**Background**

A university team plays in a middle-size robot soccer league. It orders its field players, six a year, from a small sheet-metal shop. Each is a wheeled robot that finds the ball, guides it and kicks it on its own. Students repair the robots between matches.

**Goals**

- Reach at least 1.4 m/s. Pull away from rest and brake at 2.5 m/s² without falling over.
- Guide a size 5 ball (220 mm, 0.45 kg) and shoot it at 2 m/s or more, at least 30 times before any refill or recharge.
- Run for 1.1 hours at 12 V and a mean draw of 150 W. Change the batteries without tools in three minutes.
- Watch the ball ahead with one camera and the field all round with the other. Notice rivals ahead and at both sides even without the scanner.
- Stop wheels and kick with one button on top.

**Constraints**

- In play it fits into 600 mm length, 450 mm width and 700 mm height, and weighs at most 35 kg.
- It plays indoors on carpet with 3 mm seams.
- It carries the team's laser scanner: 152 mm long, 150 wide, 172 high, 4.5 kg, with two M6 holes 62 mm apart in each side. The scan plane lies 96 mm from the connector face. It must sweep 180 degrees ahead, between 80 and 180 mm above the floor.
- The team also supplies two cameras with 1/4-20 threads and a PC/104 computer, 185 by 122 mm.
- Rivals push with 100 N sideways, where the ball is guided or high on the flank, and with 255 N straight back where the ball is struck.
- Materials and bought parts cost at most €3,000 a robot, without scanner, cameras and computer.
- The shop folds sheet up to 4 mm thick. There is no money for moulds, and one fitter builds all six.

## Design

## What the match asks for

At the 35 kg limit, 2.5 m/s² takes 88 N at the floor. The energy is 150 W × 1.1 h = 165 Wh. The scanner must look under the top of a 220 mm ball, exactly where the kicker wants to be. That conflict sets the layout.

## Sharing the nose between scanner and kicker

| Choice | Taken | Also weighed | Why it loses |
|---|---|---|---|
| Drive | two wheels and a caster | three omnidirectional wheels | Straight ahead only two pull, at 30 degrees: 88 / (2 cos 30°) = 51 N, or 4.2 N m each on a 165 mm wheel. The chosen motor peaks at 4, and a third must be paid for |
| Scanner | upside down under the deck | upright on the deck | 222 + 96 = 318 mm, above the ball |
| Kicker path | swinging | sliding, with a ram behind the bar | the scanner fills that place, with only 9 mm between it and the motors |
| Kick energy | compressed air | solenoid; wound spring | a high-voltage capacitor bank among students' hands; another motor and a latch |

The scanner hangs between two bars and scans at 122 mm. At rest, everything ahead of it stays below 101 or above 145 mm. The kicker's levers pass outside it, and its cylinder stands upright behind it.

## Wheels that don't hang on the gearbox

Each gearmotor gives 0.023 N m/A × 11 A × 19.7 × 0.8 = 4.0 N m at its current limit; 35 kg needs 3.6. At 185 rpm the motor's back-voltage is 8.8 V, which leaves 4.5 A and about 1.6 N m. That wheel speed is 1.6 m/s.

The gearbox shaft ends 11.5 mm from its face, and the wheel's middle is at 31. So a separate steel axle runs in a 12 mm bearing at the wall and a 10 mm one in the outer support. The shaft sits loose in the axle's socket and turns it by a cross pin. The outer bearing's cap floats by 1 mm and is tightened last, so the two seats needn't be bored in line.

## Braking without a somersault

The batteries sit behind the axle. I estimate the centre of mass 35 mm behind it and 188 high, so the caster lifts at 9.81 × 35/188 = 1.8 m/s². That is less than the brief asks. An acetal skid therefore reaches the floor 122 mm ahead of the axle after two degrees of pitch. On it the robot bears 9.81 × 157/188 = 8 m/s². The skid stands 6 mm up, about 4 on loaded tyres, to clear the seams.

## The kick, and the kick that misses

A 25 mm cylinder at 6 bar gives 295 N, less 22 N for its return spring. On a 109 mm lever that is 30 N m at rest and 29 at the end of the 17 degree swing.

A miss leaves 273 N × 32 mm = 8.7 J to stop, and the air pushes on over the 7.5 mm that the piston still moves as the dampers give: 10.8 J in all. Two dampers of 6 J each sit on a bar between the walls. At full rating each averages 6 J / 7 mm = 860 N, which puts 86 N m on a lever. In 20 × 20 × 3 tube that is 85 MPa, with peaks above it. Welded aluminium would be too soft there, so levers and yoke are steel. The bar frame in front is aluminium. An ear on each wall is screwed to the pivot fork, so the blow stays in the wall's plane.

The two-litre tank is filled to 10 bar. Down to 6 bar it yields 8 litres of free air. A kick uses about 0.19 litres, by estimate.

## Making six without moulds

| Pieces | Material | Process |
|---|---|---|
| Deck, walls, floor, covers, wheel and side plates, side skids | aluminium 5052, 1.5 to 4 mm | laser, most folded; pressed-in nuts where the sheet is thin |
| Battery tray | galvanised steel | laser, folded |
| Uprights, cross beam, hangers | aluminium 6061 | sawn bar, drilled in jigs; front uprights also milled to clear the tank |
| Pivot forks, eye block | aluminium 6061 | sawn and milled; both cheeks in one piece keep the holes in line |
| Levers, yoke | steel S235 | sawn tube, laser-cut lug, welded; bush seats reamed afterwards |
| Gussets | steel S235 | laser |
| Kicker arms; bar and posts | aluminium 6063; 6061 | sawn, welded |
| Fingers | aluminium 6063 | sawn channel |
| Axles, pins | steel C45 | turned; axles also milled |
| Bearing housings and caps | aluminium 6061 | seat and outside turned in one chucking |
| Hubs, finger tips | PA12 | powder printed; hub bore reamed, keyway broached |
| Skid; bushes | acetal | milled and drilled; turned |
| All-round mirror | brass, chromed | turned, polished |

Bought: gearmotors, tyres, caster, batteries, tank, valves, cylinder, dampers and eight ultrasonic transducers. A small shelf sits over the left finger bracket.

## Power, leads and air

Three 12 V, 9 Ah lead batteries hold 324 Wh. At this draw I count on 65 percent, 211 Wh; two would give 140. Three of 7 Ah, in the same case size, would give 164, just short of the 165. They slide under spring contacts, so no lead is handled.

Motor leads stay low in the chassis. Camera leads run along the top plate and through a grommet. The leads to the floor's boards have 80 mm of slack, so the floor can be lowered to unplug them. Air runs in 8 mm hose from tank to shut-off, regulator, valve and cylinder. The relief valve opens at 11 bar.

## Building and repairing it

1. Fit forks, hangers, uprights, tank and scanner to the deck.
2. Hang the yoke, screw on the bar frame, and pin the cylinder.
3. Add the camera plate, computer box and sonar arc.
4. Lower the deck onto the chassis. Tighten the ears before the deck screws.
5. Fit floor, fingers, wheels and outer supports, then tighten the bearing caps. Screw on the side skids.

The box cover carries no cable and lifts off alone.

## Check against the brief

- Speed: met, 1.6 m/s for the 1.4 asked.
- Pulling away: met by motors and balance, 97 N / 27.4 kg = 3.5 m/s² from rest. It falls as speed rises. The caster, at worst 161 mm behind the axle, keeps the robot from tipping back up to 9.81 × 126/188 = 6.6 m/s². Grip on the carpet is to be tested.
- Braking: met by estimate, on the skid; a tilt test is due.
- Guiding the ball: the finger tips leave 258 mm for a 220 mm ball; to be tested.
- Shot: about 2.5 m/s estimated, to be tested. Shots per fill: about 40 estimated, to be tested.
- Running time: met by estimate, 324 Wh × 0.65 = 211 Wh for the 165 needed; to be tested.
- Battery change: four thumb screws and pull loops, no tools; to be timed.
- Cameras: one looks down ahead, one up into the mirror; views to be tested. The transducers aim 10, 30, 50 and 90 degrees to each side; range to be tested, above all at the left, where the shelf lies in front of one. If it masks that one, the shelf must go.
- Stop button: brakes the motors and vents the cylinder; circuit to be tested.
- Size: met, 541 × 440 × 626 mm of the permitted 600 × 450 × 700, over finger tips, caster, side skids and the top screw.
- Mass: 27.4 kg estimated, to be weighed.
- Seams: about 1 mm to spare on loaded tyres, by estimate; to be tested, also with a skid down. The side skids stand 2 mm higher. The ends of their feet are still square in the model, and must be rounded so that they don't catch.
- The team's scanner, cameras and computer: met, each is held by its own threads or holes.
- Scan height: met, 122 mm, between 80 and 180. The 180 degree sweep is missed during a kick; it is clear only with the kicker at rest. A question to the team: can it play without the scans taken during a kick?
- 100 N on a finger tip: 19.4 N m at the front bolt hole gives 103 MPa in the channel, which holds, as 6063-T6 yields at about 170. The welded bracket is to be tested.
- 100 N high on the flank: the side plate sees 20 N m, 96 MPa at its screw holes, which holds: 5052-H32 yields at about 160. But its top leans in by 7 mm or more, and the filling elbow stands 30 mm behind the left one; to be tested. The push also tips the robot, whose 27.4 kg could fall on someone's foot: 100 N × 422 mm / 269 N = 157 mm, but wheels and caster alone prop it only 120 mm to the side when the caster is swung the wrong way. So a low folded skid stands outside each wheel and reaches aft past the centre of mass. It meets the floor after about five degrees, and with the wheel it props the robot 189 mm out; less 12 mm of lean, 177 are left. All 269 N on its foot would put 7 N m and 52 MPa in its web, which holds. A push at 422 mm is to be tested. At the mirror's top, 626 mm up, 100 N would take 233 mm, more than half the permitted width, and still tips the robot. The skids serve up to 177 × 269 / 100 = 476 mm. This hazard is open: can rivals reach higher? If so, the mirror tower must give way or come down.
- 255 N on the bar: 31 MPa in the bar, and 160 N on each rest buffer. The welds are to be tested.
- Cost: not shown; all materials and bought parts must be priced against the €3,000 before release. Two driven wheels, lead batteries, laser-cut sheet and printed hubs serve it.

Weak spots that remain:

- During a kick the bar climbs 44 mm while it advances 31, and crosses the scan plane. The scans taken meanwhile must be dropped, if the team agrees. Its answer isn't in yet; a no means a new path for the bar.
- In play, valve time alone sets the kick's strength.
- The fixed fingers make the robot too long for an organiser who allows only 500 mm. They also reach 80 mm past the bar, more than a third of the ball. They can be sawn shorter.
- With all batteries out, the robot rests on its skid.

design.py (build123d, millimetres) builds the pieces and their assembly, and ends with product, the parts list, where each made piece names the folder of its shop programs. Its other words: bodies: what moves as one, the first standing still; joins: how the copies of a body hold; joints: a tree, each at 0 in the pose drawn; stops: copies that meet at the end of a range; loops: pins that close a linkage; couples: gears, screws, belts and cables; rolls: how it runs on the floor; cables: drawn only; order: each copy with the way it comes from, and how far; show: about six seconds of the product at work; along: threaded on before the wire is fixed; yearly: how many are made in a year; spec: the ratings, loads, sizes and flows of such a product; drives: what moves each axis; tools: tool points with their payload; unit: two parts of one bought reducer or screw. Part 1 of 4:

FILE: design.py
"""Middle-size soccer robot: two driven wheels, a caster, a swinging pneumatic kicker, scanner, sonar arc and two cameras.

The origin is on the floor under the middle of the axle. The robot faces -x, and its left side is -y.
Of a pair, copy 1 is the left one.
"""

from functools import cache
from math import cos, hypot, pi, radians, sin, sqrt, tan

from build123d import *


SIDES = (-1, 1)
UP, DOWN, FORE, AFT, LEFT, RIGHT = (0, 0, 1), (0, 0, -1), (-1, 0, 0), (1, 0, 0), (0, -1, 0), (0, 1, 0)
CUT = Mode.SUBTRACT

# Shop standards
LEAF_T, SKIN, SHEET, PLATE, THICK = 0.5, 1.5, 2, 3, 4
BEND_R = {LEAF_T: 1, SKIN: 1.5, SHEET: 2, PLATE: 4, THICK: 5}
FOLD = {t: t + r for t, r in BEND_R.items()}  # a bend's outside radius
FLANGE, FLANGE_HOLE = 20, 12  # on 2 mm sheet, from the outer face
PITCH = {3: 0.5, 4: 0.7, 5: 0.8, 6: 1}
CLEAR = {3: 3.4, 4: 4.5, 5: 5.5, 6: 6.6}
CLINCH_HOLE = {3: 4.2, 4: 5.4}
CLINCH_BODY = {3: (6.3, 1.5), 4: (7.9, 2)}
SINK_D = {3: 6.8, 4: 9}
CLIP = {6: (12, 0.7), 8: (16, 1), 9: (18.5, 1.1)}  # DIN 6799 by groove: outside, thickness
LEAD_IN = 0.5
G14, G14_PITCH = 13.16, 1.337  # ISO 228 G1/4
UNC14, UNC14_PITCH = 6.35, 1.27  # ISO 1222 camera thread, 1/4-20

# Deck
DECK_Z, DECK_T = 218, THICK
DECK_TOP = DECK_Z + DECK_T
DECK_NOSE = -218
DECK_EDGE = [(-110, 174), (-70, 182, 30), (32, 182, 10), (72, 148, 20), (206, 148, 10), (224, 130, 10)]
DECK_SCREW_XS, DECK_SCREW_Y = (-48, 40, 100, 196), 135
ROD_WINDOW = (44, 84)
CABLE_SLOT_X, CABLE_SLOT_Y, CABLE_SLOT = 56, 107, (32, 26)

# Chassis
WALL_Y, WALL_FRONT, WALL_REAR, WALL_Z = 122, -62, 214, 52
WALL_OUT = WALL_Y + SHEET
LIP_Y = WALL_OUT - FLANGE_HOLE
CABLE_WINDOW, WALL_WINDOW_AT, GROMMET_WALL = (44, 32), (154, 136), 1.5
FLOOR_T, FLOOR_FRONT, FLOOR_REAR, FLOOR_HALF, FLOOR_LIP_HALF = PLATE, -26, 120, 119, 102
FLOOR_Z, FLOOR_SCREW_XS = WALL_Z - FLOOR_T, (-12, 100)
SKID_T, SKID_H, SKID_STUD_XS, SKID_TOP = 15, 24, (-10, 96), 42  # its nose stays 4 under the scanner
RUNNER_X, RUNNER_R, RUNNER_GAP = -122, 12, 6  # on loaded tyres it clears a carpet, and meets the floor at 2 degrees of pitch
TRAY_Z, TRAY_FRONT, TRAY_REAR, TRAY_NECK, TRAY_STOP = 104, 54, 210, 94, 26
TRAY_TOP = TRAY_Z + SHEET
POD_FRONT, POD_REAR, POD_Y, POD_TOP = 124, 184, 145, 213
POD_SCREW_XS = (POD_FRONT + SHEET - FLANGE_HOLE, POD_REAR - SHEET + FLANGE_HOLE)
POD_SCREW_ZS = (TRAY_TOP - FLANGE_HOLE, 195)
POD_MID, SWITCH_Z, JACK_Z = (POD_FRONT + POD_REAR) / 2, 137, 96
BATTERY = (151, 65, 94)  # sealed lead, 12 V 9 Ah in the case size of 7 Ah
BATTERY_X, BATTERY_PITCH = TRAY_FRONT + SHEET + BATTERY[0], 65.5  # the end with the terminals
BATTERY_YS, BATTERY_TOP = [k * BATTERY_PITCH for k in (-1, 0, 1)], TRAY_TOP + BATTERY[2]
BLADE_X, BLADE_Y, BLADE, BLADE_HIGH = 17, 22, (8, 4.8, 0.8), 3.8  # Faston 187
CONTACT_X, CONTACT_W, CONTACT_FOOT, CONTACT_RAMP, CONTACT_SLOT = 156, 10, 5, (8, 5.6), (1.6, 11.6)
CONTACT_FREE = 6  # degrees: 3 of preload, 4 N on the blade
STRAP, STRAP_LOOP, STRAP_ENDS = (25, 1), (28, 24), (38, 26)
HOOD_HALF, HOOD_HIGH, HOOD_REAR, HOOD_TRIM = 99.5, 96, 164, (194, 8, 1)  # takes batteries that are 0.5 wider and 1 higher
LINER, LINER_X = (56, 12, 1), 124  # they don't press
HOOD_SCREW_XS, HOOD_SCREW_Y = (104, 154), 111
DOOR_HALF, DOOR_SCREW_ZS, PAD, PAD_Z = 120, (122, 196), (190, 25, 10), 134  # the pad is squeezed to 7

# Drive
AXLE_Z, WHEEL_D, WHEEL_Y, TYRE_W = 82.5, 165, 153, 50
RIM_D, RIM_FLANGE_D, RIM_BORE, RIM_W, BEAD_W = 80, 86, 74, 40, 36
TYRE_STRETCH = 2.5  # the tyre's bore is so much under the rim
SPOKES, SPOKE_W, SPOKE_SPAN, BOSS_D = 6, 4.5, (-4, 14), 26
TREAD_GROOVES = (-17, -11, -5.5, 0, 5.5, 11, 17)
GEAR_RATIO = 19.7
GEARBOX_D, GEARBOX_L, MOTOR_D, MOTOR_L, ENCODER_L = 51, 30, 40, 71, 15
MOTOR_PCD, MOTOR_PILOT, PILOT_L, SHAFT_D, SHAFT_L = 38, 16, 4, 8, 11.5
INNER_BEARING, OUTER_BEARING = (12, 28, 8), (10, 19, 5)  # 6001 and 6800
COLLAR_D, COLLAR_L, AXLE_Y = 17, 6.5, WALL_Y + PILOT_L + 0.5
INNER_BEARING_Y = AXLE_Y + COLLAR_L
HUB_Y, HUB_END_Y, HUB_PLAY = INNER_BEARING_Y + INNER_BEARING[2], 170, 0.3
HOUSING_D, HOUSING_L = 50, 19
KEY, KEY_L, KEY_SEAT, KEY_DEPTH, KEY_Y = 4, 22, 2.5, 1.8, 157  # DIN 6885 A 4 x 4
DRIVE_PIN, DRIVE_PIN_Y, DRIVE_SLOT, AXLE_SOCKET = (3, 14), AXLE_Y + 3, (3.06, 5), (SHAFT_D + 0.5, 8)
GUARD_Y, GUARD_FRONT, GUARD_REAR, GUARD_TIP_R, GUARD_TIP_Z = 180, -61, 22, 24, 90
GUARD_FOOT, GUARD_SCREW_XS, GUARD_SCREW_Y = 28, (-44, 8), 162
CAP_D, CAP_L, CAP_SCREW_X, CAP_FLOAT = 36, 7, 13, 1
CAP_FLANGE_R, CAP_FLANGE_TIP_R = 13, 7
OUTER_BEARING_Y = GUARD_Y - OUTER_BEARING[2]
SIDE_Y, SIDE_FRONT, SIDE_REAR, SIDE_FOOT_FRONT = 182, -70, 29, -58
PROP_FRONT, PROP_REAR, PROP_GAP, PROP_FOOT, PROP_LIP = 24, 74, 8, 37, 24  # the skid outside each wheel
PROP_EDGE = [(PROP_REAR, 120, 10), (20, 208, 5), (-46, 208, 5), (-46, 168, 5), (PROP_FRONT, 112, 10)]  # it passes behind the bearing cap
PROP_SCREW_XS, PROP_SCREW_ZS = (-36, 8), (178, 198)  # above the tyre
CASTER_X, CASTER_TRAIL, CASTER_D, CASTER_W = 186, 25, 75, 25
CASTER_PLATE, CASTER_STUDS = (48, 68, 2.5), (34, 54)

# Scanner
SCAN_FRONT, SCAN_REAR, SCAN_HALF, SCAN_BOTTOM, SCAN_BOX_Z = -181, -29, 75, 46, 176
SCAN_X, SCAN_R, SCAN_COLUMN_X = -109, 73, -92
SCAN_RINGS, SCAN_WINDOW_R, SCAN_PLANE_Z = ((72, 94), (152, 173)), (57, 65), 122
SCAN_RING_SCREWS = [(s * aim, z) for s in SIDES for aim, z in ((34, 88), (34, 166), (96, 88), (96, 157))]
SCAN_PLUG = (-56, 40, 30, 36, 16)  # x, y, length, width, height
HANGER_X, HANGER, HANGER_Z = -76, (30, 8), 72
HANGER_SCREW_XS, SCAN_SCREW_ZS = (-2, 10), (96, 158)

# Kicker
PIVOT_X, PIVOT_Z, SWING = -81, 201, 17
LEVER_Y, TUBE, TUBE_WALL, LEVER_HEAD = 103, 20, 3, 9
FORK, FORK_GAP, FORK_WEB, CHEEK_SCREW_X, CHEEK_OFFSET = (36, 38, 34), 22, 4, 12, 15
EAR_L, EAR_ZS, EAR_SCREW_X, EAR_SCREW_ZS = 11.5, (184, 207), -68, (190, 200)  # each wall is screwed to its fork
PIVOT_D, BUSH_D, BUSH_BORE, BUSH_L, BUSH_FLANGE = 8, 10, 8.2, 9, (15, 0.5)  # 0.5 of end play at each flange
ARM_Z, ARM_FRONT, ARM_BOLT_XS = 74, -204, (-121, -99)
ARM_REAR = PIVOT_X - TUBE / 2
GUSSET_FRONT, GUSSET_TOP, LEVER_SCREW_X, LEVER_SCREW_ZS = -133, 101, 4.5, (71, 90)
BAR_T, BAR_H, BAR_Z = 8, 40, 55
POST = (17, 10, 46)
BALL_SENSOR_X, BALL_SENSOR, BALL_SENSOR_PITCH, SENSOR_HEAD = -174, (30, 16, 5), 20, (6, 12, 5)
SENSOR_TOE, SENSOR_AIM = 35, 15  # inward and up: over the bar, at a ball that lies in its middle
SLEEVE_D, SLEEVE_WALL = 8, 1.5
TIE_MOUNT, TIE_MOUNT_X = 19, -151
HARNESS_TIE = (56, 175)  # on each wall, for the leads that rise through the deck
YOKE_Z, YOKE_TUBE_X, ROD_X, ROD_PIN_Z, ROD_PIN_D, LUG_T = 193, 2, 28, PIVOT_Z, 10, 8
BUFFER_D, BUFFER_H, BUFFER_STUD, BUFFER_X = 15, 15, 10, 19
DAMPER_D, DAMPER_H, DAMPER_STUD = 17, 16, 8
STOP_BAR, STOP_SCREW_X = (20, 12), 5.5
EYE_Z, EYE_D, EYE_W = 406, 8, 16  # ISO 6432, 25 mm bore
BORE, STROKE, ROD_D, ROD_OUT, ROD_THREAD_L = 25, 50, 10, 5.5, 22
CYLINDER_XC, CLEVIS_L = 104 + STROKE, 40
EYE_BLOCK, EYE_GAP, EYE_ROOT, EYE_TOP, EYE_SCREWS = (30, 36, 25), EYE_W + 0.2, 5, 15, (26, 11)
BEAM, BEAM_SCREW_Z = (8, 20), EYE_Z - 3
PORT_DROP, VENT_DROP = 20, 118

# Fingers, measured from the inner face of the tubes, half way along them
FINGER_X, FINGER_Y, TOE_IN, FINGER_PLATE_T = -90, 162, 3.5, 5
FINGER_Z, FINGER, FINGER_WALL = 157, (15, 18), 2
FINGER_SPAN, FINGER_BOLT_XS, FINGER_SPARE_X = (-160, 24), (-9, 8), 22
TIP_SOCKET_L, TIP_L, TIP_D, TIP_CORE_D = 33, 40, 16, 12
BRACKET_HALF, BRACKET_Z, UPPER_TUBE, LOWER_TUBE = 28, 145, (15, 15), (15, 20)
BRACKET_BOLT_XS, SHELF_SPACER, SHELF = (-16, 20), (8, 14), (52, 34)

# Sonar arc
FACETS = ((10, 52), (30, 52), (50, 54), (90, 54))  # aim and width
SONAR_NOSE, SONAR_H, SONAR_OPENING, SONAR_RIM = -215, 50, 39, 43
SONAR_Z, LID_Z = DECK_TOP + SONAR_H / 2, DECK_TOP + SONAR_H
LID_REAR, LID_NOTCH_Y = -108, 90
TENON, TENON_FACETS, TENON_PLAY = (12, 3), (0, 2, 5, 7), 0.2  # they lie against the outer flanks of the deck's slots, and place the band
LID_SCREWS = [(-186, 0), *[(x, s * y) for x, y in ((-164, 58), (-116, 102)) for s in SIDES]]
STRIP_AT, STRIP, STRIP_SCREW_Y = (-126, 33), (17, 58, 8), 20

# Upper frame and air
UPRIGHT, UPRIGHT_H, UPRIGHT_Y, UPRIGHT_XS = (20, 18), 200, 77, (-96, 23)
TOP_Z = DECK_TOP + UPRIGHT_H
TOP_TOP = TOP_Z + PLATE
TOP_FRONT, TOP_REAR, TOP_HALF = -107, 70, 87
TANK_X, TANK_Z, TANK_R, TANK_HALF, TANK_WALL, TANK_PORT_UP = -45, 359, 54, 127, 2.5, 30
STEM_SLOPE, ELBOW_OUT, ELBOW_L, TEE_L, STEM_L = 33, 13, 20, 36, 62
VALVE_X, VALVE_Y, VALVE_EAR_X, VALVE_EAR_T, PLUG_SCREW = -42, -27, 16, 4.5, (-7, 7)
REGULATOR_Z, REGULATOR, REGULATOR_SCREW_Z = 280, 30, 8
SHUT_OFF_AT, SHUT_OFF_SCREW_X, STOP_BUTTON_AT = (52, -33), 8, (53, 52)
CABLE_HOLE_AT, CABLE_HOLE_D = (55, 8), 20

# Cameras and mirror
CAMERA, CAMERA_HOLES = (45, 48, 39), (20, 31)
LENS_D, LENS_L = 30, 36
TILT, TONGUE_X, TONGUE_L, TONGUE_HALF, CAMERA_BACK = 35, -86, 26, 22, 17
FOOT = (48, 43, 5)
TOWER_X, BLOCK, BLOCK_Z, TOWER_SCREW_X, TOWER_FOOT_X = -5, (66, 70, 18), 492, 28, 20
WINDOW, WINDOW_Y = (CAMERA[0] + 2, CAMERA[1] + 1), 0.5
WINDOW_R = 3.5
BLOCK_TOP, BLOCK_MID = BLOCK_Z + BLOCK[2], BLOCK_Z + BLOCK[2] / 2
TOWER_FOOT_Y = BLOCK[1] / 2 + SHEET - FLANGE_HOLE
STUDS, STUD_L, STUD_DEPTH, BLOCK_SCREW_DEPTH = (56, 44), 44, 8, 7
MIRROR_PLATE, MIRROR_PLATE_Z, NYLON_WASHER = (68, 74, 10), 527, (4.3, 9, 0.8)
NECK_D, NECK_BORE, NECK_L, NECK_PCD, NECK_PILOT = 44, 33, 32, 38.5, 1
NECK_HEAD, BACKING_D, LENS_HOLE = (53, 6), 52, 32
NECK_Z = MIRROR_PLATE_Z + MIRROR_PLATE[2] - NECK_PILOT
RING_D, RING_H, RING_SEAT = 64, 14, 4
RING_BORE, RING_SCREW_WAYS = 51, (AFT, RIGHT)
RING_Z = NECK_Z + NECK_L - NECK_HEAD[1]
GLASS_D, GLASS_WALL, GLASS_L, GLASS_Z = 58, 3, 44, RING_Z + RING_H - RING_SEAT
GLASS_LAND = (57, 5.5)  # both ends are turned true
MIRROR_Z, MIRROR_D, MIRROR_H = GLASS_Z + GLASS_L, 50, 17
MIRROR_CAP_D, MIRROR_CAP_T, NEEDLE_L = 63, 5, 20
DISC_Z, DISC_D, SHADE, SHADE_T = MIRROR_Z + MIRROR_CAP_T, 124, 110, 1

# Computer box
BOX_FRONT, BOX_REAR, BOX_TOP, BOX_HALF, END_Y = 74, 220, 376, 130, 128
END_LIP_Y = END_Y - FLANGE_HOLE
BOX_FOOT_XS, BOX_LID_XS, BOX_BACK_Z = (96, 198), (96, 198), 250
BOX_FRONT_ZS = (250, 346)
VENT_XS, VENT_Z, VENT_ROWS, VENT_PITCH, VENT_D = (142, 149, 163, 170), 268, 14, 5.3, 2.5
CARD_TRAY_X, CARD_TRAY_ZS = 204, (236, 366)
CARD_SCREWS = {3: (248, 354), 4: (270, 334)}
CPU_Z, CPU, CPU_HOLES, CPU_STANDOFF = 301, (185, 122, 1.6), (175, 112), 10
CARD_Y, CARD, CARD_GAP = 34, (90.17, 95.89, 1.6), 15.24  # PC/104, as are its holes and bus
CARD_PITCH, BUS_H, BUS_PIN_L, BUS_W = CARD_GAP + CARD[2], 11.05, 10.4, 5.08
CARD_HOLES = [(x - CARD[0] / 2, y - CARD[1] / 2) for x, y in ((5.08, 5.08), (85.09, 5.08), (8.89, 90.81), (82.55, 90.81))]
BUS = [(length, (x - CARD[0] / 2, y - CARD[1] / 2)) for length, x, y in ((81.28, 45.72, 11.43), (50.8, 50.8, 6.35))]  # 64 and 40 pins
DISK, DISK_HOLES, DISK_WASHER = (100, 70, 9.5), (76.6, 61.72), (8, 1.5)  # 2.5 inch, SFF-8201
CONVERTER, CONVERTER_X, CONVERTER_Y, CONVERTER_EAR = (64, 76, 20), 130, 50, 38
FAN_AT, FAN, FAN_T, FAN_HOLES, FAN_GUARD_T = (128, 304), 60, 15, 50, 1.6
SOCKETS = {"Serial socket": (104, 352, 0), "Keyboard socket": (102, 322, 90), "Power socket": (122, 304, 90), "Scanner socket": (106, 274, 90)}  # x, z, turn
SOCKET_WINDOW, SOCKET_SCREW_X = (20, 11), 12.5  # IEC 60807 size E, 9 pins
AERIAL_AT, AERIAL = (130, 355), (50, 24, 6)
BOX_WINDOWS = ((6, 340), (64, 250))  # y, z

# Circuit boards
BOARD_T, BOARD_STANDOFF, BOARD_INSET, PLUG_H = 1.6, 8, 4.5, 8
MAIN_BOARD, MAIN_BOARD_X, MAIN_BOARD_Y = (80, 100), 70, 53
SONAR_BOARD, SONAR_BOARD_X = (60, 90), -144
BATTERY_BOARD, BATTERY_BOARD_X = (60, 226), 180  # it hangs face down
BATTERY_BOARD_HOLES = [(a * 15, k * BATTERY_PITCH / 2) for a in SIDES for k in (-3, -1, 1, 3)]
BATTERY_LEADS = {"minus": (-20, 108, 3), "motors": (0, 108, 3), "switch": (24, 108, 1.7)}  # x, y and the wire's hole
POWER_PLUGS = {"battery": (14, -43.5), "switch": (-1, -44), "box": (-13, -43), "strip": (-23, -44), "valve": (-35, -36), "left motor": (-35, -15), "right motor": (-35, 17),
               "ribbon": (-13.5, 43), "stop": (9, 44), "button": (18, 44), "right charge": (27, 44), "left charge": (34.5, 34.5)}
CONTROL_PLUGS = {"ribbon": (-8, -43), "left encoder": (-35, -28), "right encoder": (-35, -12), "left sensor": (-35, 8), "right sensor": (-35, 24),
                 "sonar": (-16, 44), "serial": (5.5, 44)}
SONAR_PLUGS = {"control": (24, 22), **{k: (-24.5, 9 * k - 31.5) for k in range(8)}}
RIBBON_PINS = ("+5V", "GND", "HIGHA_L", "LOWA_L", "HIGHB_L", "LOWB_L", "HIGHA_R", "LOWA_R", "HIGHB_R", "LOWB_R", "SENSE_L", "SENSE_R", "KICK", "GND",
               "ARMED", "BATTERY", "OUTLETS", "GND", "+5V", "GND")
SONAR_PINS = ("+5V", "GND", "SELECT0", "SELECT1", "SELECT2", "BURST", "ECHO", "GND")
MAIN_BOARD_Z, SONAR_BOARD_Z, BATTERY_BOARD_Z = FLOOR_Z + BOARD_STANDOFF, DECK_Z + BOARD_STANDOFF, DECK_TOP - BOARD_STANDOFF
CONTACT_Z, CONTACT_YS = BATTERY_BOARD_Z - BOARD_T, [y + s * BLADE_Y for y in BATTERY_YS for s in SIDES]


# ---------------------------------------------------------------- sketches and features that many pieces use

def outline(points, plane=Plane.XY):
    """A face through the points. A third number rounds that corner, or chamfers it if it is negative."""
    corners = []
    for k, point in enumerate(points):
        before, here, after = (Vector(*points[(k + i) % len(points)][:2]) for i in (-1, 0, 1))
        size = point[2] if len(point) > 2 else 0
        a, b = (before - here).normalized(), (after - here).normalized()
        half = radians(a.get_angle(b)) / 2
        reach = size / tan(half) if size > 0 else -size
        crown = here + (a + b).normalized() * (size / sin(half) - size) if size > 0 else None
        corners.append((here + a * reach, crown, here + b * reach))
    edges = []
    for (start, crown, end), following in zip(corners, corners[1:] + corners[:1]):
        if crown is not None:
            edges.append(Edge.make_three_point_arc(start, crown, end))
        elif (end - start).length > 1e-6:
            edges.append(Edge.make_line(start, end))
        if (following[0] - end).length > 1e-6:
            edges.append(Edge.make_line(end, following[0]))
    return Face(Wire(edges)).moved(Location(plane))


def folded(line, t, plane=Plane.XY):
    """The section of a folded sheet: the line is one face, and the metal lies to its left."""
    points = [Vector(*p) for p in line]
    ways = [(b - a).normalized() for a, b in zip(points, points[1:])]
    near, far = [], []
    for here, a, b in zip(points, ways[:1] + ways, ways + ways[-1:]):
        across = Vector(-a.Y - b.Y, a.X + b.X) * (t / (1 + a.dot(b)))
        turn = a.cross(b).Z
        radii = (0, 0) if abs(turn) < 1e-6 else (FOLD[t], BEND_R[t]) if turn > 0 else (BEND_R[t], FOLD[t])
        near.append((here.X, here.Y, radii[0]))
        far.append((here.X + across.X, here.Y + across.Y, radii[1]))
    return outline(near + far[::-1], plane)


def profile(*points):
    """A half section (radius, z) to revolve about Z."""
    return outline(points, Plane.XZ)


def panel(x0, x1, y0, y1, r=0, plane=Plane.XY):
    return outline([(x0, y0, r), (x1, y0, r), (x1, y1, r), (x0, y1, r)], plane)


def centred(length, width, r=0, plane=Plane.XY, at=(0, 0)):
    return panel(at[0] - length / 2, at[0] + length / 2, at[1] - width / 2, at[1] + width / 2, r, plane)


def hexagon(across_flats, z=0):
    r = across_flats / sqrt(3)
    return outline([(r * cos(k * pi / 3), r * sin(k * pi / 3)) for k in range(6)], Plane.XY.offset(z))


def facing(way, *points):
    """Places at the points, with their Z along the way."""
    return [Location(Plane(p, x_dir=RIGHT if way[0] else AFT, z_dir=way)) for p in points]


def grid(length, width):
    return [(a * length / 2, b * width / 2) for a in SIDES for b in SIDES]


def circle(d, count, start=0):
    return [(d / 2 * cos(radians(start + 360 * k / count)), d / 2 * sin(radians(start + 360 * k / count))) for k in range(count)]


def block(x0, x1, y0, y1, z0, z1, mode=Mode.ADD):
    with Locations((x0, y0, z0)):
        Box(x1 - x0, y1 - y0, z1 - z0, align=Align.MIN, mode=mode)


def pegs(d, length, way, points, mode=Mode.ADD):
    with Locations(*facing(way, *points)):
        Cylinder(d / 2, length, align=(Align.CENTER, Align.CENTER, Align.MIN), mode=mode)


def holes(d, depth, way, points):
    """Holes in a face that looks along the way."""
    with Locations(*facing(way, *points)):
        Hole(d / 2, depth)


def sunk_holes(size, depth, way, points):
    with Locations(*facing(way, *points)):
        CounterSinkHole(CLEAR[size] / 2, SINK_D[size] / 2, depth, counter_sink_angle=90)


def blind_threads(size, depth, way, points):
    """Tapped so deep, and drilled three pitches deeper."""
    holes(size, depth, way, points)
    holes(size - PITCH[size], depth + 3 * PITCH[size], way, points)


def reamed_hole(d, half):
    """Along Y through a piece that reaches half to each side, with a lead-in at both mouths."""
    r = d / 2
    revolve(outline([(0, -half), (r + LEAD_IN, -half), (r, LEAD_IN - half), (r, half - LEAD_IN), (r + LEAD_IN, half), (0, half)]), Axis.Y, mode=CUT)


def sonar_corners():
    """The corners of the sonar arc's right half, from the nose back."""
    corners = [(SONAR_NOSE, 0)]
    for aim, width in FACETS:
        x, y = corners[-1]
        corners.append((x + width * sin(radians(aim)), y + width * cos(radians(aim))))
    return corners


def board_holes(size):
    return grid(size[0] - 2 * BOARD_INSET, size[1] - 2 * BOARD_INSET)


# ---------------------------------------------------------------- frames of the groups

def axle(s, y):
    """On the axle of side s, y from the middle, Z outward."""
    return facing((0, s, 0), (0, s * y, AXLE_Z))[0]


def finger(s, x=0, y=0, z=0):
    """On the finger bracket of side s, which toes in; y runs outward."""
    return Pos(FINGER_X, s * FINGER_Y, 0) * Rot(0, 0, s * TOE_IN) * Pos(x, s * y, z)


def sensor_seat(s):
    """On the ball sensor's base, turned toward the ball."""
    return Pos(BALL_SENSOR_X, s * LEVER_Y, ARM_Z + TUBE / 2 + BALL_SENSOR[2]) * Rot(0, 0, s * SENSOR_TOE)


def stop_screws(y):
    """In line with the stop bracket's tapped ends."""
    return [(STOP * Pos(a * STOP_SCREW_X, y, -STOP_BAR[1] / 2)).position for a in SIDES]


def sonar_faces():
    """The middle of each facet, Z along its aim, from left to right."""
    corners = sonar_corners()
    right = [((a[0] + b[0]) / 2, (a[1] + b[1]) / 2, radians(aim)) for a, b, (aim, _) in zip(corners, corners[1:], FACETS)]
    both = [(x, -y, -aim) for x, y, aim in right[::-1]] + right
    return [Location(Plane((x, y, SONAR_Z), x_dir=UP, z_dir=(-cos(aim), sin(aim), 0))) for x, y, aim in both]


def tenon_planes(z):
    """Under the middle of the band's facets that have a tenon, X along the sheet."""
    faces = [Plane(sonar_faces()[k] * Pos(0, 0, -SKIN / 2)) for k in TENON_FACETS]
    return [Plane((face.origin.X, face.origin.Y, z), x_dir=face.y_dir, z_dir=UP) for face in faces]


STOP = Pos(PIVOT_X, 0, PIVOT_Z) * Rot(0, SWING, 0) * Pos(BUFFER_X - PIVOT_X, 0, YOKE_Z - TUBE / 2 - DAMPER_H - PIVOT_Z)  # under the dampers, which the yoke meets after its swing
TONGUE = Pos(TONGUE_X, 0, TOP_TOP) * Rot(0, -TILT, 0)  # on the top plate's tongue: -X down the slope
FRONT_CAMERA = TONGUE * Location(Plane((CAMERA_BACK, 0, FOOT[2] + CAMERA[1] / 2), x_dir=LEFT, z_dir=FORE))
TOWER_CAMERA = Pos(TOWER_X, 0, BLOCK_MID - CAMERA_HOLES[0])
CAMERA_SCREW_X = CAMERA_BACK - CAMERA_HOLES[1]
ELBOW = Location(Plane((TANK_X, -TANK_HALF, TANK_Z + TANK_PORT_UP), x_dir=(-cos(radians(STEM_SLOPE)), 0, -sin(radians(STEM_SLOPE))), z_dir=LEFT))
TEE = ELBOW * Location(Plane((ELBOW_L, 0, ELBOW_OUT), x_dir=RIGHT, z_dir=AFT))
SHOULDER_Z = EYE_Z - CYLINDER_XC - ROD_OUT
BRACKET_BOLTS = [finger(s, x, UPPER_TUBE[0] / 2).position for s in SIDES for x in BRACKET_BOLT_XS]
CHEEK_YS = [s * (LEVER_Y + a * CHEEK_OFFSET) for s in SIDES for a in SIDES]
HANGER_Y = SCAN_HALF + HANGER[1] / 2
CPU_X = CARD_TRAY_X - CPU_STANDOFF
BEAM_X = UPRIGHT_XS[1] - UPRIGHT[0] / 2


# ---------------------------------------------------------------- chassis

@cache
def make_deck():
    right = [(DECK_NOSE, 0), *DECK_EDGE]
    left = [(x, -y, *r) for x, y, *r in DECK_EDGE[::-1]]
    with BuildPart() as deck:
        with BuildSketch():
            add(outline(left + right[1:]).rotate(Axis.X, 180))
            with BuildLine():
                ThreePointArc(left[-1], right[0], right[1])
                Line(right[1], left[-1])
            make_face()
        extrude(amount=DECK_T)
        windows = [centred(*ROD_WINDOW, 5, at=(ROD_X, 0)), centred(SCAN_PLUG[2] + 4, SCAN_PLUG[3] + 4, 3, at=SCAN_PLUG[:2])]
        windows += [centred(*CABLE_SLOT, 6, at=(CABLE_SLOT_X, s * CABLE_SLOT_Y)) for s in SIDES]
        windows += [centred(TENON[0] + TENON_PLAY, DECK_T, 0, plane, (0, (SKIN + TENON_PLAY - DECK_T) / 2)) for plane in tenon_planes(0)]
        extrude(windows, DECK_T, dir=UP, mode=CUT)
        screws = [(x, s * y) for s in SIDES for xs, y in ((DECK_SCREW_XS, DECK_SCREW_Y), (GUARD_SCREW_XS, GUARD_SCREW_Y), (BOX_FOOT_XS, END_LIP_Y)) for x in xs]
        screws += [(HANGER_X + x, s * HANGER_Y) for s in SIDES for x in HANGER_SCREW_XS] + [(p.X, p.Y) for p in BRACKET_BOLTS]
        holes(CLEAR[4], DECK_T, DOWN, screws + [(BUFFER_X, s * LEVER_Y) for s in SIDES])
        holes(CLINCH_HOLE[3], DECK_T, DOWN, [(SONAR_BOARD_X + x, y) for x, y in board_holes(SONAR_BOARD)] + [(BATTERY_BOARD_X + x, y) for x, y in BATTERY_BOARD_HOLES])
        sunk_holes(4, DECK_T, UP, [(PIVOT_X + a * CHEEK_SCREW_X, y, DECK_T) for y in CHEEK_YS for a in SIDES])
        sunk_holes(4, DECK_T, DOWN, [(x, s * UPRIGHT_Y) for x in UPRIGHT_XS for s in SIDES])
        sunk_holes(3, DECK_T, DOWN, LID_SCREWS)
        holes(3, DECK_T, DOWN, [(VALVE_X + a * VALVE_EAR_X, VALVE_Y) for a in SIDES])
        holes(4, DECK_T, DOWN, [(CONVERTER_X + a * CONVERTER_EAR, s * CONVERTER_Y) for s in SIDES for a in SIDES])
    return deck.part


@cache
def make_right_wall():
    """Y is 0 on the inner face. The ear leads the kicker's blow from the fork into the wall's plane, past the flange."""
    end, lip = WALL_REAR - FOLD[SHEET], LIP_Y - WALL_Y
    tip, (low, high) = WALL_FRONT - EAR_L, EAR_ZS
    with BuildPart() as wall:
        section = [(SHEET - FLANGE, WALL_Z), (SHEET, WALL_Z), (SHEET, DECK_Z - SHEET), (SHEET + FLANGE, DECK_Z - SHEET)]
        extrude(folded(section, SHEET, Plane.YZ.offset(WALL_FRONT)), end - WALL_FRONT, dir=AFT)
        jamb = [(WALL_REAR, SHEET - FLANGE), (WALL_REAR, SHEET), (end - SHEET, SHEET)]
        extrude(folded(jamb, SHEET, Plane.XY.offset(WALL_Z + 2 * FOLD[SHEET])), DECK_Z - WALL_Z - 4 * FOLD[SHEET], dir=UP)
        ear = [(WALL_FRONT, low - EAR_L), (WALL_FRONT, high), (tip, high, 3), (tip, low, 5)]
        extrude(outline(ear, Plane.XZ), SHEET, dir=RIGHT)
        extrude(centred(*CABLE_WINDOW[::-1], 6, Plane.XZ, WALL_WINDOW_AT), SHEET, dir=RIGHT, mode=CUT)
        holes(MOTOR_PILOT + 0.2, SHEET, LEFT, [(0, 0, AXLE_Z)])
        screws = [(x, 0, AXLE_Z + z) for x, z in circle(MOTOR_PCD, 4, 45)] + [(p.X, 0, p.Z) for p in stop_screws(0)]
        holes(CLEAR[4], SHEET, LEFT, screws + [(x, 0, POD_SCREW_ZS[0]) for x in POD_SCREW_XS] + [(EAR_SCREW_X, 0, z) for z in EAR_SCREW_ZS])
        holes(CLINCH_HOLE[4], SHEET, LEFT, [(x, 0, POD_SCREW_ZS[1]) for x in POD_SCREW_XS])
        holes(CLINCH_HOLE[4], SHEET, UP, [(x, DECK_SCREW_Y - WALL_Y, DECK_Z) for x in DECK_SCREW_XS])
        holes(CLINCH_HOLE[4], SHEET, DOWN, [(x, lip, WALL_Z) for x in FLOOR_SCREW_XS])
        holes(CLINCH_HOLE[4], SHEET, AFT, [(WALL_REAR, lip, z) for z in DOOR_SCREW_ZS])
    return wall.part


@cache
def make_left_wall():
    with BuildPart() as wall:
        add(make_right_wall())
        mirror(about=Plane.XZ, mode=Mode.REPLACE)
    return wall.part


@cache
def make_floor():
    """It hangs under the walls, and comes down with both boards and the skid. Its two lips stiffen it."""
    with BuildPart() as floor:
        section = [(FLOOR_FRONT, FLANGE), (FLOOR_FRONT, 0), (FLOOR_REAR, 0), (FLOOR_REAR, TRAY_Z - FLOOR_Z - FLANGE)]
        extrude(folded(section, FLOOR_T, Plane.XZ), FLOOR_LIP_HALF, both=True)
        extrude(panel(FLOOR_FRONT + FOLD[FLOOR_T] + 1, FLOOR_REAR - FOLD[FLOOR_T] - 1, -FLOOR_HALF, FLOOR_HALF, 3), FLOOR_T, dir=UP)
        holes(CLEAR[4], FLOOR_T, DOWN, [(x, s * LIP_Y) for x in FLOOR_SCREW_XS for s in SIDES])
        holes(CLINCH_HOLE[3], FLOOR_T, DOWN, [(MAIN_BOARD_X + x, s * MAIN_BOARD_Y + y) for s in SIDES for x, y in board_holes(MAIN_BOARD)])
        holes(5, FLOOR_T, DOWN, [(x, 0) for x in SKID_STUD_XS])
    return floor.part


@cache
def make_skid():
    """A keel that reaches forward under the scanner and catches the nose in hard braking, or with the batteries out."""
    nose, heel, tail, sole = RUNNER_X - RUNNER_R, RUNNER_X + RUNNER_R, SKID_STUD_XS[1] + 12, FLOOR_Z - SKID_H
    side = [(tail, FLOOR_Z), (FLOOR_FRONT, FLOOR_Z), (FLOOR_FRONT - 7, SKID_TOP, 5), (nose, SKID_TOP, 8), (nose, RUNNER_GAP, RUNNER_R),
            (heel + 4, RUNNER_GAP, RUNNER_R), (heel + 16, sole - 5, 10), (FLOOR_FRONT, sole, 20), (tail, sole, 5)]
    with BuildPart() as skid:
        extrude(outline(side, Plane.XZ), SKID_T / 2, both=True)
        holes(CLEAR[5], SKID_H, UP, [(x, 0, FLOOR_Z) for x in SKID_STUD_XS])
    return skid.part


@cache
def make_battery_tray():
    drop = SHEET - FLANGE
    with BuildPart() as tray:
        section = [(WALL_Y, drop), (WALL_Y, SHEET), (-WALL_Y, SHEET), (-WALL_Y, drop)]
        extrude(folded(section, SHEET, Plane.YZ.offset(TRAY_NECK)), TRAY_REAR - TRAY_NECK, dir=AFT)
        stop = [(TRAY_FRONT, TRAY_STOP), (TRAY_FRONT, 0), (TRAY_NECK, 0)]
        extrude(folded(stop, SHEET, Plane.XZ), HOOD_HALF - 6, both=True)
        holes(CLINCH_HOLE[4], SHEET, DOWN, [(x, s * HOOD_SCREW_Y) for x in HOOD_SCREW_XS for s in SIDES])
        holes(5, SHEET, DOWN, [(CASTER_X + x, y) for x, y in grid(*CASTER_STUDS)])
        holes(CLINCH_HOLE[4], SHEET, RIGHT, [(x, s * (WALL_Y - SHEET / 2), SHEET - FLANGE_HOLE) for x in POD_SCREW_XS for s in SIDES])
    return tray.part


def hat(half, high, foot):
    """The inner face of a hat section that stands on its two feet."""
    return [(-half - foot, 0), (-half, 0), (-half, high), (half, high), (half, 0), (half + foot, 0)]


@cache
def make_battery_hood():
    with BuildPart() as hood:
        extrude(folded(hat(HOOD_HALF, HOOD_HIGH, FLANGE - 1), SHEET, Plane.YZ.offset(TRAY_NECK)), HOOD_REAR - TRAY_NECK, dir=AFT)
        holes(CLEAR[4], SHEET, DOWN, [(x, s * HOOD_SCREW_Y) for x in HOOD_SCREW_XS for s in SIDES])
    return hood.part


@cache
def make_hood_liner():
    """A slippery strip that guides a battery."""
    with BuildPart() as liner:
        extrude(centred(*LINER[:2], 5), LINER[2], dir=UP)
    return liner.part


@cache
def make_battery_contact():
    """A leaf that a battery's blade slides under. The origin is on the board's face, in the slot that its tail is soldered in."""
    reach, drop = BATTERY_X - BLADE_X - CONTACT_X, CONTACT_Z - BATTERY_TOP - BLADE_HIGH + 0.15
    tail = 0.05 - CONTACT_SLOT[0] / 2
    line = [(tail, BOARD_T + 1), (tail, -LEAF_T), (CONTACT_FOOT, -LEAF_T), (reach, -drop), (reach + CONTACT_RAMP[0], CONTACT_RAMP[1] - drop)]
    with BuildPart() as contact:
        extrude(folded(line, LEAF_T, Plane.XZ), CONTACT_W / 2, both=True)
    return contact.part


@cache
def make_battery_door():
    with BuildPart() as door:
        extrude(panel(-DOOR_HALF, DOOR_HALF, 0, DECK_Z - TRAY_Z - 1, 4), PLATE, dir=UP)
        straps = [centred(STRAP[0] + 6, STRAP_LOOP[1] + 7, 3, at=(y, BATTERY_TOP - TRAY_Z - STRAP_LOOP[1] / 2)) for y in BATTERY_YS]
        extrude(straps, PLATE, dir=UP, mode=CUT)
        holes(CLEAR[4], PLATE, DOWN, [(s * LIP_Y, z - TRAY_Z) for s in SIDES for z in DOOR_SCREW_ZS])
    return door.part


@cache
def make_door_pad():
    with BuildPart() as pad:
        extrude(centred(*PAD[:2], 5), PAD[2], dir=UP)
    return pad.part


@cache
def make_pod():
    """The bulge behind a wheel, which carries a switch and a socket."""
    inside = POD_Y - WALL_OUT - SHEET
    with BuildPart() as pod:
        extrude(folded(hat(POD_REAR - POD_MID - SHEET, inside, FLANGE), SHEET), POD_TOP - WALL_Z, dir=UP)
        holes(CLEAR[4], SHEET, LEFT, [(x - POD_MID, 0, z - WALL_Z) for x in POD_SCREW_XS for z in POD_SCREW_ZS])
        holes(12.2, SHEET, LEFT, [(0, inside, SWITCH_Z - WALL_Z)])
        holes(8.2, SHEET, LEFT, [(0, inside, JACK_Z - WALL_Z)])
    return pod.part


@cache
def make_right_wheel_plate():
    """The tapered outer axle support. Y is 0 on the inner face."""
    neck = DECK_Z - FOLD[PLATE] - PLATE
    with BuildPart() as plate:
        with BuildSketch(Plane.XZ):
            with BuildLine():
                tip = CenterArc((0, GUARD_TIP_Z), GUARD_TIP_R, 197, 163)
                Polyline(tip @ 1, (GUARD_REAR, neck), (GUARD_FRONT, neck), tip @ 0)
            make_face()
        extrude(amount=-PLATE)
        section = [(PLATE, neck), (PLATE, DECK_Z), (PLATE - GUARD_FOOT, DECK_Z)]
        extrude(folded(section, PLATE, Plane.YZ.offset(GUARD_FRONT)), GUARD_REAR - GUARD_FRONT, dir=AFT)
        holes(CLINCH_HOLE[4], PLATE, UP, [(x, GUARD_SCREW_Y - GUARD_Y, DECK_Z) for x in GUARD_SCREW_XS])
        holes(CLINCH_HOLE[4], PLATE, LEFT, [(x, 0, z) for x in PROP_SCREW_XS for z in PROP_SCREW_ZS])
        holes(15, PLATE, LEFT, [(0, 0, AXLE_Z)])
        holes(3 + 2 * CAP_FLOAT, PLATE, LEFT, [(a * CAP_SCREW_X, 0, AXLE_Z) for a in SIDES])
    return plate.part


@cache
def make_left_wheel_plate():
    with BuildPart() as plate:
        add(make_right_wheel_plate())
        mirror(about=Plane.XZ, mode=Mode.REPLACE)
    return plate.part


@cache
def make_right_side_plate():
    """Shields the tank's end. Y is 0 on the outer face."""
    knee, high = FOLD[THICK] + THICK, TOP_TOP - DECK_TOP
    with BuildPart() as plate:
        extrude(outline([(SIDE_FRONT, knee), (SIDE_REAR, knee), (SIDE_REAR, high, 3), (SIDE_FRONT, high, 3)], Plane.XZ), THICK, dir=LEFT)
        extrude(folded([(-GUARD_FOOT, 0), (0, 0), (0, knee)], THICK, Plane.YZ.offset(SIDE_FOOT_FRONT)), SIDE_REAR - SIDE_FOOT_FRONT, dir=AFT)
        holes(CLEAR[4], THICK, DOWN, [(x, GUARD_SCREW_Y - SIDE_Y) for x in GUARD_SCREW_XS])
    return plate.part


@cache
def make_left_side_plate():
    with BuildPart() as plate:
        add(make_right_side_plate())
        mirror(about=Plane.XZ, mode=Mode.REPLACE)
    return plate.part


@cache
def make_right_side_skid():
    """It props the robot when a rival pushes high on the flank. Y is 0 on the face that lies against the wheel plate."""
    knee = PROP_GAP + FOLD[THICK] + THICK
    with BuildPart() as skid:
        extrude(outline([(PROP_FRONT, knee), (PROP_REAR, knee), *PROP_EDGE], Plane.XZ), THICK, dir=RIGHT)
        section = [(0, knee), (0, PROP_GAP), (PROP_FOOT, PROP_GAP), (PROP_FOOT, PROP_GAP + PROP_LIP)]
        extrude(folded(section, THICK, Plane.YZ.offset(PROP_FRONT)), PROP_REAR - PROP_FRONT, dir=AFT)
        holes(CLEAR[4], THICK, LEFT, [(x, 0, z) for x in PROP_SCREW_XS for z in PROP_SCREW_ZS])
    return skid.part


@cache
def make_left_side_skid():
    with BuildPart() as skid:
        add(make_right_side_skid())
        mirror(about=Plane.XZ, mode=Mode.REPLACE)
    return skid.part


# ---------------------------------------------------------------- drive

@cache
def make_axle():
    """It runs in its own two bearings. The gearbox's shaft is loose in the socket, and only drives it, by a cross pin in the slot."""
    seat, journal, hub = INNER_BEARING[0] / 2 + 0.005, OUTER_BEARING[0] / 2 - 0.005, INNER_BEARING[0] / 2 - 0.02
    hub_start, groove, shoulder, end = (y - AXLE_Y for y in (HUB_Y, HUB_END_Y, OUTER_BEARING_Y - 0.5, GUARD_Y + PLATE + SHEET))
    groove_end, (socket_d, socket_l) = groove + CLIP[9][1] + 0.05, AXLE_SOCKET
    with BuildPart() as shaft:
        revolve(profile((0, socket_l), (socket_d / 2, socket_l), (socket_d / 2, 0, -LEAD_IN), (COLLAR_D / 2, 0, -LEAD_IN), (COLLAR_D / 2, COLLAR_L, -LEAD_IN),
                        (seat, COLLAR_L), (seat, hub_start), (hub, hub_start + 0.5), (hub, groove), (4.5, groove), (4.5, groove_end), (hub, groove_end),
                        (hub, shoulder, -0.3), (journal, shoulder), (journal, end, -LEAD_IN), (0, end)), Axis.Z)
        extrude(centred(KEY, KEY_L, KEY / 2, Plane.YZ.offset(INNER_BEARING[0] / 2 - KEY_SEAT), (0, KEY_Y - AXLE_Y)), KEY, dir=AFT, mode=CUT)
        extrude(centred(COLLAR_D, DRIVE_SLOT[0]), DRIVE_SLOT[1], dir=UP, mode=CUT)
    return shaft.part


@cache
def make_bearing_housing():
    seat, lip = INNER_BEARING[1] / 2, HUB_Y - WALL_OUT
    with BuildPart() as housing:
        revolve(profile((seat, 0, -LEAD_IN), (HOUSING_D / 2, 0, -LEAD_IN), (HOUSING_D / 2, HOUSING_L, -1), (seat - 2, HOUSING_L, -LEAD_IN), (seat - 2, lip), (seat, lip)), Axis.Z)
        holes(CLEAR[4], HOUSING_L, DOWN, circle(MOTOR_PCD, 4, 45))
    return housing.part


@cache
def make_bearing_spacer():
    """It backs the bearing's outer ring, and centres the housing on the gearbox's spigot."""
    outside, length = INNER_BEARING[1] / 2 - 0.01, INNER_BEARING_Y - WALL_OUT
    pilot, lip = MOTOR_PILOT / 2 + 0.01, PILOT_L - SHEET
    with BuildPart() as spacer:
        revolve(profile((pilot, 0, -LEAD_IN), (outside, 0, -0.3), (outside, length, -0.3), (12, length, -0.3), (12, lip), (pilot, lip)), Axis.Z)
    return spacer.part


@cache
def make_bearing_cap():
    seat, lip = OUTER_BEARING[1] / 2, CAP_L - OUTER_BEARING[2]
    with BuildPart() as cap:
        revolve(profile((8, 0, -LEAD_IN), (CAP_D / 2, 0, -LEAD_IN), (CAP_D / 2, CAP_L, -LEAD_IN), (seat, CAP_L, -LEAD_IN), (seat, lip), (8, lip)), Axis.Z)
        holes(3, CAP_L, DOWN, [(a * CAP_SCREW_X, 0) for a in SIDES])
    return cap.part


@cache
def make_cap_flange():
    """The lozenge under the cap's screws. Cap and flange float on the wheel plate, find the axle's line, and are tightened last."""
    slope = (CAP_FLANGE_R - CAP_FLANGE_TIP_R) / CAP_SCREW_X
    tip, crown = CAP_FLANGE_R / slope, CAP_FLANGE_R / sqrt(1 - slope ** 2)
    with BuildPart() as flange:
        extrude(outline([(tip, 0, CAP_FLANGE_TIP_R), (0, crown, CAP_FLANGE_R), (-tip, 0, CAP_FLANGE_TIP_R), (0, -crown, CAP_FLANGE_R)]), SHEET, dir=UP)
        holes(OUTER_BEARING[0] + 1, SHEET, DOWN, [(0, 0)])
        holes(CLEAR[3], SHEET, DOWN, [(a * CAP_SCREW_X, 0) for a in SIDES])
    return flange.part


@cache
def make_hub():
    """Z is 0 in the wheel's middle plane."""
    start, end, bore = HUB_Y - WHEEL_Y, HUB_END_Y - HUB_PLAY - WHEEL_Y, INNER_BEARING[0] / 2
    with BuildPart() as hub:
        revolve(profile((RIM_BORE / 2, -RIM_W / 2, -1), (RIM_FLANGE_D / 2, -RIM_W / 2, 1), (RIM_FLANGE_D / 2, -BEAD_W / 2), (RIM_D / 2, -BEAD_W / 2), (RIM_D / 2, BEAD_W / 2),
                        (RIM_FLANGE_D / 2, BEAD_W / 2), (RIM_FLANGE_D / 2, RIM_W / 2, 1), (RIM_BORE / 2, RIM_W / 2, -1)), Axis.Z)
        with BuildSketch(Plane.XY.offset(SPOKE_SPAN[0])):
            with PolarLocations((RIM_BORE + BOSS_D) / 4, SPOKES):
                Rectangle((RIM_BORE - BOSS_D) / 2 + 2, SPOKE_W)
        extrude(amount=SPOKE_SPAN[1] - SPOKE_SPAN[0])
        revolve(profile((bore, start, -LEAD_IN), (COLLAR_D / 2, start), (COLLAR_D / 2, start + 3), (BOSS_D / 2, start + 6), (BOSS_D / 2, end, -1), (bore, end, -LEAD_IN)), Axis.Z)
        block(0, bore + KEY_DEPTH, -KEY / 2, KEY / 2, start, end, CUT)  # keyway DIN 6885, broached to JS9
    return hub.part


# ---------------------------------------------------------------- scanner hangers and kicker

@cache
def make_scanner_hanger():
    """Z is 0 under the deck."""
    with BuildPart() as hanger:
        extrude(centred(*HANGER), DECK_Z - HANGER_Z, dir=DOWN)
        blind_threads(4, 9, UP, [(x, 0) for x in HANGER_SCREW_XS])
        holes(CLEAR[6], HANGER[1], RIGHT, [(0, 0, z - DECK_Z) for z in SCAN_SCREW_ZS])
        holes(CLEAR[6], HANGER[1], RIGHT, [(PIVOT_X - HANGER_X, 0, PIVOT_Z - DECK_Z)])  # clears the pivot screw's end
    return hanger.part


def fork_section(cheek, slot, bottom, root, top):
    """Open downward, with a lead-in."""
    return [(-cheek, bottom), (-slot, bottom, -LEAD_IN), (-slot, root), (slot, root), (slot, bottom, -LEAD_IN), (cheek, bottom), (cheek, top), (-cheek, top)]


@cache
def make_pivot_fork():
    """Both cheeks are one piece, so that the shoulder screw's seat and its thread are in line. The origin is on the pivot, and +Y is outward on the right side."""
    top, cheek, slot = DECK_Z - PIVOT_Z, FORK[1] / 2, FORK_GAP / 2
    bottom, root, r = top - FORK[2], top - FORK_WEB, PIVOT_D / 2
    with BuildPart() as fork:
        extrude(outline(fork_section(cheek, slot, bottom, root, top), Plane.YZ), FORK[0] / 2, both=True)
        lowest = fork.edges().filter_by(Axis.X).group_by(Axis.Z)[0].sort_by(Axis.Y)
        chamfer([lowest[0], lowest[-1]], LEAD_IN)  # for the wall's ear
        revolve(outline([(0, 0), (r, 0), (r, cheek - LEAD_IN), (r + LEAD_IN, cheek), (0, cheek)]), Axis.Y, mode=CUT)
        pegs(6, cheek, LEFT, [(0, 0)], CUT)
        blind_threads(4, 9, UP, [(x, y, top) for x, y in grid(2 * CHEEK_SCREW_X, 2 * CHEEK_OFFSET)])
        holes(4, cheek - slot, RIGHT, [(EAR_SCREW_X - PIVOT_X, cheek, z - PIVOT_Z) for z in EAR_SCREW_ZS])
    return fork.part


@cache
def make_left_pivot_fork():
    with BuildPart() as fork:
        add(make_pivot_fork())
        mirror(about=Plane.XZ, mode=Mode.REPLACE)
    return fork.part

def box_tube(width, height, wall, plane, length):
    extrude(centred(width, height, 0, plane), length, dir=plane.z_dir)
    extrude(centred(width - 2 * wall, height - 2 * wall, 0, plane), length, dir=plane.z_dir, mode=CUT)


@cache
def make_lever():
    """The origin is on the pivot, and +Y is outward."""
    foot = ARM_Z - TUBE / 2 - PIVOT_Z
    with BuildPart() as lever:
        box_tube(TUBE, TUBE, TUBE_WALL, Plane.XY.offset(foot), LEVER_HEAD - foot)
        reamed_hole(BUSH_D, TUBE / 2)
        holes(3, TUBE_WALL, RIGHT, [(a * LEVER_SCREW_X, TUBE / 2, z - PIVOT_Z) for a in SIDES for z in LEVER_SCREW_ZS])
    return lever.part


@cache
def make_bush():
    """Pressed in by 0.08, which its bore allows for; the flange keeps it between lever and cheek."""
    bore, outside, (flange_d, flange_t) = BUSH_BORE / 2, BUSH_D / 2 + 0.04, BUSH_FLANGE
    with BuildPart() as bush:
        revolve(profile((bore, -BUSH_L, -0.2), (outside, -BUSH_L, -0.3), (outside, 0), (flange_d / 2, 0), (flange_d / 2, flange_t), (bore, flange_t, -0.3)), Axis.Z)
    return bush.part


@cache
def make_yoke_arm():
    with BuildPart() as arm:
        box_tube(TUBE, TUBE, TUBE_WALL, Plane.YZ, ROD_X - PIVOT_X)
    return arm.part


@cache
def make_yoke_tube():
    with BuildPart() as tube:
        box_tube(TUBE, TUBE, TUBE_WALL, Plane.XZ.offset(TUBE / 2 - LEVER_Y), 2 * LEVER_Y - TUBE)
        holes(3.4, TUBE_WALL, DOWN, [(0, 0, -TUBE / 2)])  # vent for welding
    return tube.part


@cache
def make_yoke_lug():
    """It reaches aft from the cross tube. The origin is on the rod's pin."""
    root, r = YOKE_TUBE_X + TUBE / 2 - ROD_X, TUBE / 2
    low, high = (YOKE_Z + a * TUBE / 2 - ROD_PIN_Z for a in SIDES)
    with BuildPart() as lug:
        extrude(outline([(root, low), (r, -r, r - 1), (r, r, r - 1), (-r + 2, r, 5), (root, high)], Plane.XZ), LUG_T / 2, both=True)
        reamed_hole(ROD_PIN_D, LUG_T / 2)
    return lug.part


@cache
def make_kicker_arm():
    with BuildPart() as arm:
        box_tube(TUBE, TUBE, TUBE_WALL, Plane.YZ, ARM_REAR - ARM_FRONT)
        holes(CLEAR[4], TUBE, RIGHT, [(x - ARM_FRONT, 0, 0) for x in ARM_BOLT_XS])
        holes(3, TUBE_WALL, UP, [(BALL_SENSOR_X + a * BALL_SENSOR_PITCH / 2 - ARM_FRONT, 0, TUBE / 2) for a in SIDES])
    return arm.part


def crush_sleeve(length):
    """Cut to a push fit between the walls of a tube, where it takes the bolt's squeeze."""
    with BuildPart() as sleeve:
        pegs(SLEEVE_D, length, UP, [(0, 0, -length / 2)])
        holes(SLEEVE_D - 2 * SLEEVE_WALL, length, UP, [(0, 0, length / 2)])
    return sleeve.part


@cache
def make_arm_sleeve():
    return crush_sleeve(TUBE - 2 * TUBE_WALL)


@cache
def make_kicker_bar():
    with BuildPart() as bar:
        Box(BAR_T, 2 * (LEVER_Y + TUBE / 2 - POST[1]), BAR_H, align=(Align.MAX, Align.CENTER, Align.MIN))
    return bar.part


@cache
def make_kicker_post():
    with BuildPart() as post:
        Box(*POST, align=(Align.MAX, Align.CENTER, Align.MIN))
    return post.part


@cache
def make_gusset():
    """Joins an arm to its lever. The origin is under the pivot, level with the arm."""
    front, half, top = GUSSET_FRONT - PIVOT_X, TUBE / 2, GUSSET_TOP - ARM_Z
    with BuildPart() as gusset:
        extrude(outline([(front, -half, 1), (half, -half, 1), (half, top, 1), (-half, top, 1), (-half, half, 3), (front, half, 1)], Plane.XZ), PLATE / 2, both=True)
        holes(CLEAR[4], PLATE, RIGHT, [(x - PIVOT_X, 0, 0) for x in ARM_BOLT_XS])
        holes(CLEAR[3], PLATE, RIGHT, [(a * LEVER_SCREW_X, 0, z - ARM_Z) for a in SIDES for z in LEVER_SCREW_ZS])
    return gusset.part


@cache
def make_stop_bracket():
    """A bar from wall to wall that carries both dampers, so that the walls take the blow in their planes. Z is 0 on its top."""
    wide, thick = STOP_BAR
    with BuildPart() as bar:
        extrude(centred(wide, 2 * WALL_Y), thick, dir=DOWN)
        holes(4, thick, UP, [(0, s * LEVER_Y) for s in SIDES])
        for s in SIDES:
            blind_threads(4, 11.5, (0, s, 0), [(a * STOP_SCREW_X, s * WALL_Y, -thick / 2) for a in SIDES])
    return bar.part


@cache
def make_eye_block():
    """The fork that the cylinder hangs in. The origin is on its pin."""
    cheek = EYE_BLOCK[1] / 2
    with BuildPart() as fork:
        extrude(outline(fork_section(cheek, EYE_GAP / 2, EYE_TOP - EYE_BLOCK[2], EYE_TOP - EYE_ROOT, EYE_TOP), Plane.YZ), EYE_BLOCK[0] / 2, both=True)
        reamed_hole(EYE_D, cheek)
        blind_threads(4, 9, FORE, [(-EYE_BLOCK[0] / 2, y, z) for y, z in grid(*EYE_SCREWS)])
    return fork.part


@cache
def make_cross_beam():
    """It leads the cylinder's thrust into the rear uprights, past the plate that the cameras stand on. The origin is on its back, level with the eye."""
    thick, high = BEAM
    with BuildPart() as beam:
        extrude(centred(2 * UPRIGHT_Y + UPRIGHT[1], high, 0, Plane.YZ), thick, dir=FORE)
        holes(CLEAR[4], thick, AFT, [(0, y, z) for y, z in grid(*EYE_SCREWS)])
        holes(5, thick, AFT, [(0, s * UPRIGHT_Y, BEAM_SCREW_Z - EYE_Z) for s in SIDES])
    return beam.part


def clevis_pin(d, grip, groove_d):
    """Z is 0 under the head; an E-clip sits at the end of the grip."""
    r, start = d / 2 - 0.02, grip + 0.2
    end = start + CLIP[groove_d][1] + 0.05
    with BuildPart() as pin:
        revolve(profile((0, -2), (r + 2.02, -2, -LEAD_IN), (r + 2.02, 0), (r, 0), (r, start), (groove_d / 2, start), (groove_d / 2, end), (r, end),
                        (r, grip + 3.5, -LEAD_IN), (0, grip + 3.5)), Axis.Z)
    return pin.part


@cache
def make_eye_pin():
    return clevis_pin(EYE_D, EYE_BLOCK[1], 6)


@cache
def make_rod_pin():
    return clevis_pin(ROD_PIN_D, 2 * ROD_D, 8)


# ---------------------------------------------------------------- fingers

@cache
def make_finger():
    """A channel that opens toward -Y, with its back on Y = 0."""
    wide, high = FINGER
    with BuildPart() as channel:
        block(*FINGER_SPAN, -wide, 0, -high / 2, high / 2)
        block(*FINGER_SPAN, -wide, -FINGER_WALL, FINGER_WALL - high / 2, high / 2 - FINGER_WALL, CUT)
        holes(CLEAR[5], FINGER_WALL, RIGHT, [(x, 0) for x in FINGER_BOLT_XS])
    return channel.part


@cache
def make_finger_tip():
    """X is 0 at the channel's end."""
    wide, high = (size + 0.4 for size in FINGER)
    with BuildPart() as tip:
        extrude(centred(wide + 4, high + 4, 2.5, Plane.YZ.offset(-3)), TIP_SOCKET_L + 3, dir=AFT)
        chamfer(tip.faces().sort_by(Axis.X)[0].edges(), 1)
        extrude(centred(wide, high, 0, Plane.YZ), TIP_SOCKET_L, dir=AFT, mode=CUT)
        pegs(TIP_CORE_D, TIP_L, FORE, [(-3, 0, 0)])
        chamfer(tip.faces().sort_by(Axis.X)[0].edges(), 1)
    return tip.part


@cache
def make_tip_sleeve():
    with BuildPart() as sleeve:
        revolve(profile((TIP_CORE_D / 2, 0), (TIP_D / 2, 0), (TIP_D / 2, TIP_L), (TIP_CORE_D / 2, TIP_L)), Axis.Z)
    return sleeve.part


@cache
def make_finger_plate():
    with BuildPart() as plate:
        extrude(panel(-BRACKET_HALF, BRACKET_HALF + 1, 0, DECK_Z - UPPER_TUBE[1] - BRACKET_Z, 1, Plane.XZ), FINGER_PLATE_T / 2, both=True)
        holes(CLEAR[5], FINGER_PLATE_T, RIGHT, [(x, 0, FINGER_Z - BRACKET_Z) for x in FINGER_BOLT_XS])
        holes(CLEAR[5], FINGER_PLATE_T, RIGHT, [(FINGER_SPARE_X, 0, FINGER_Z - BRACKET_Z)])
    return plate.part
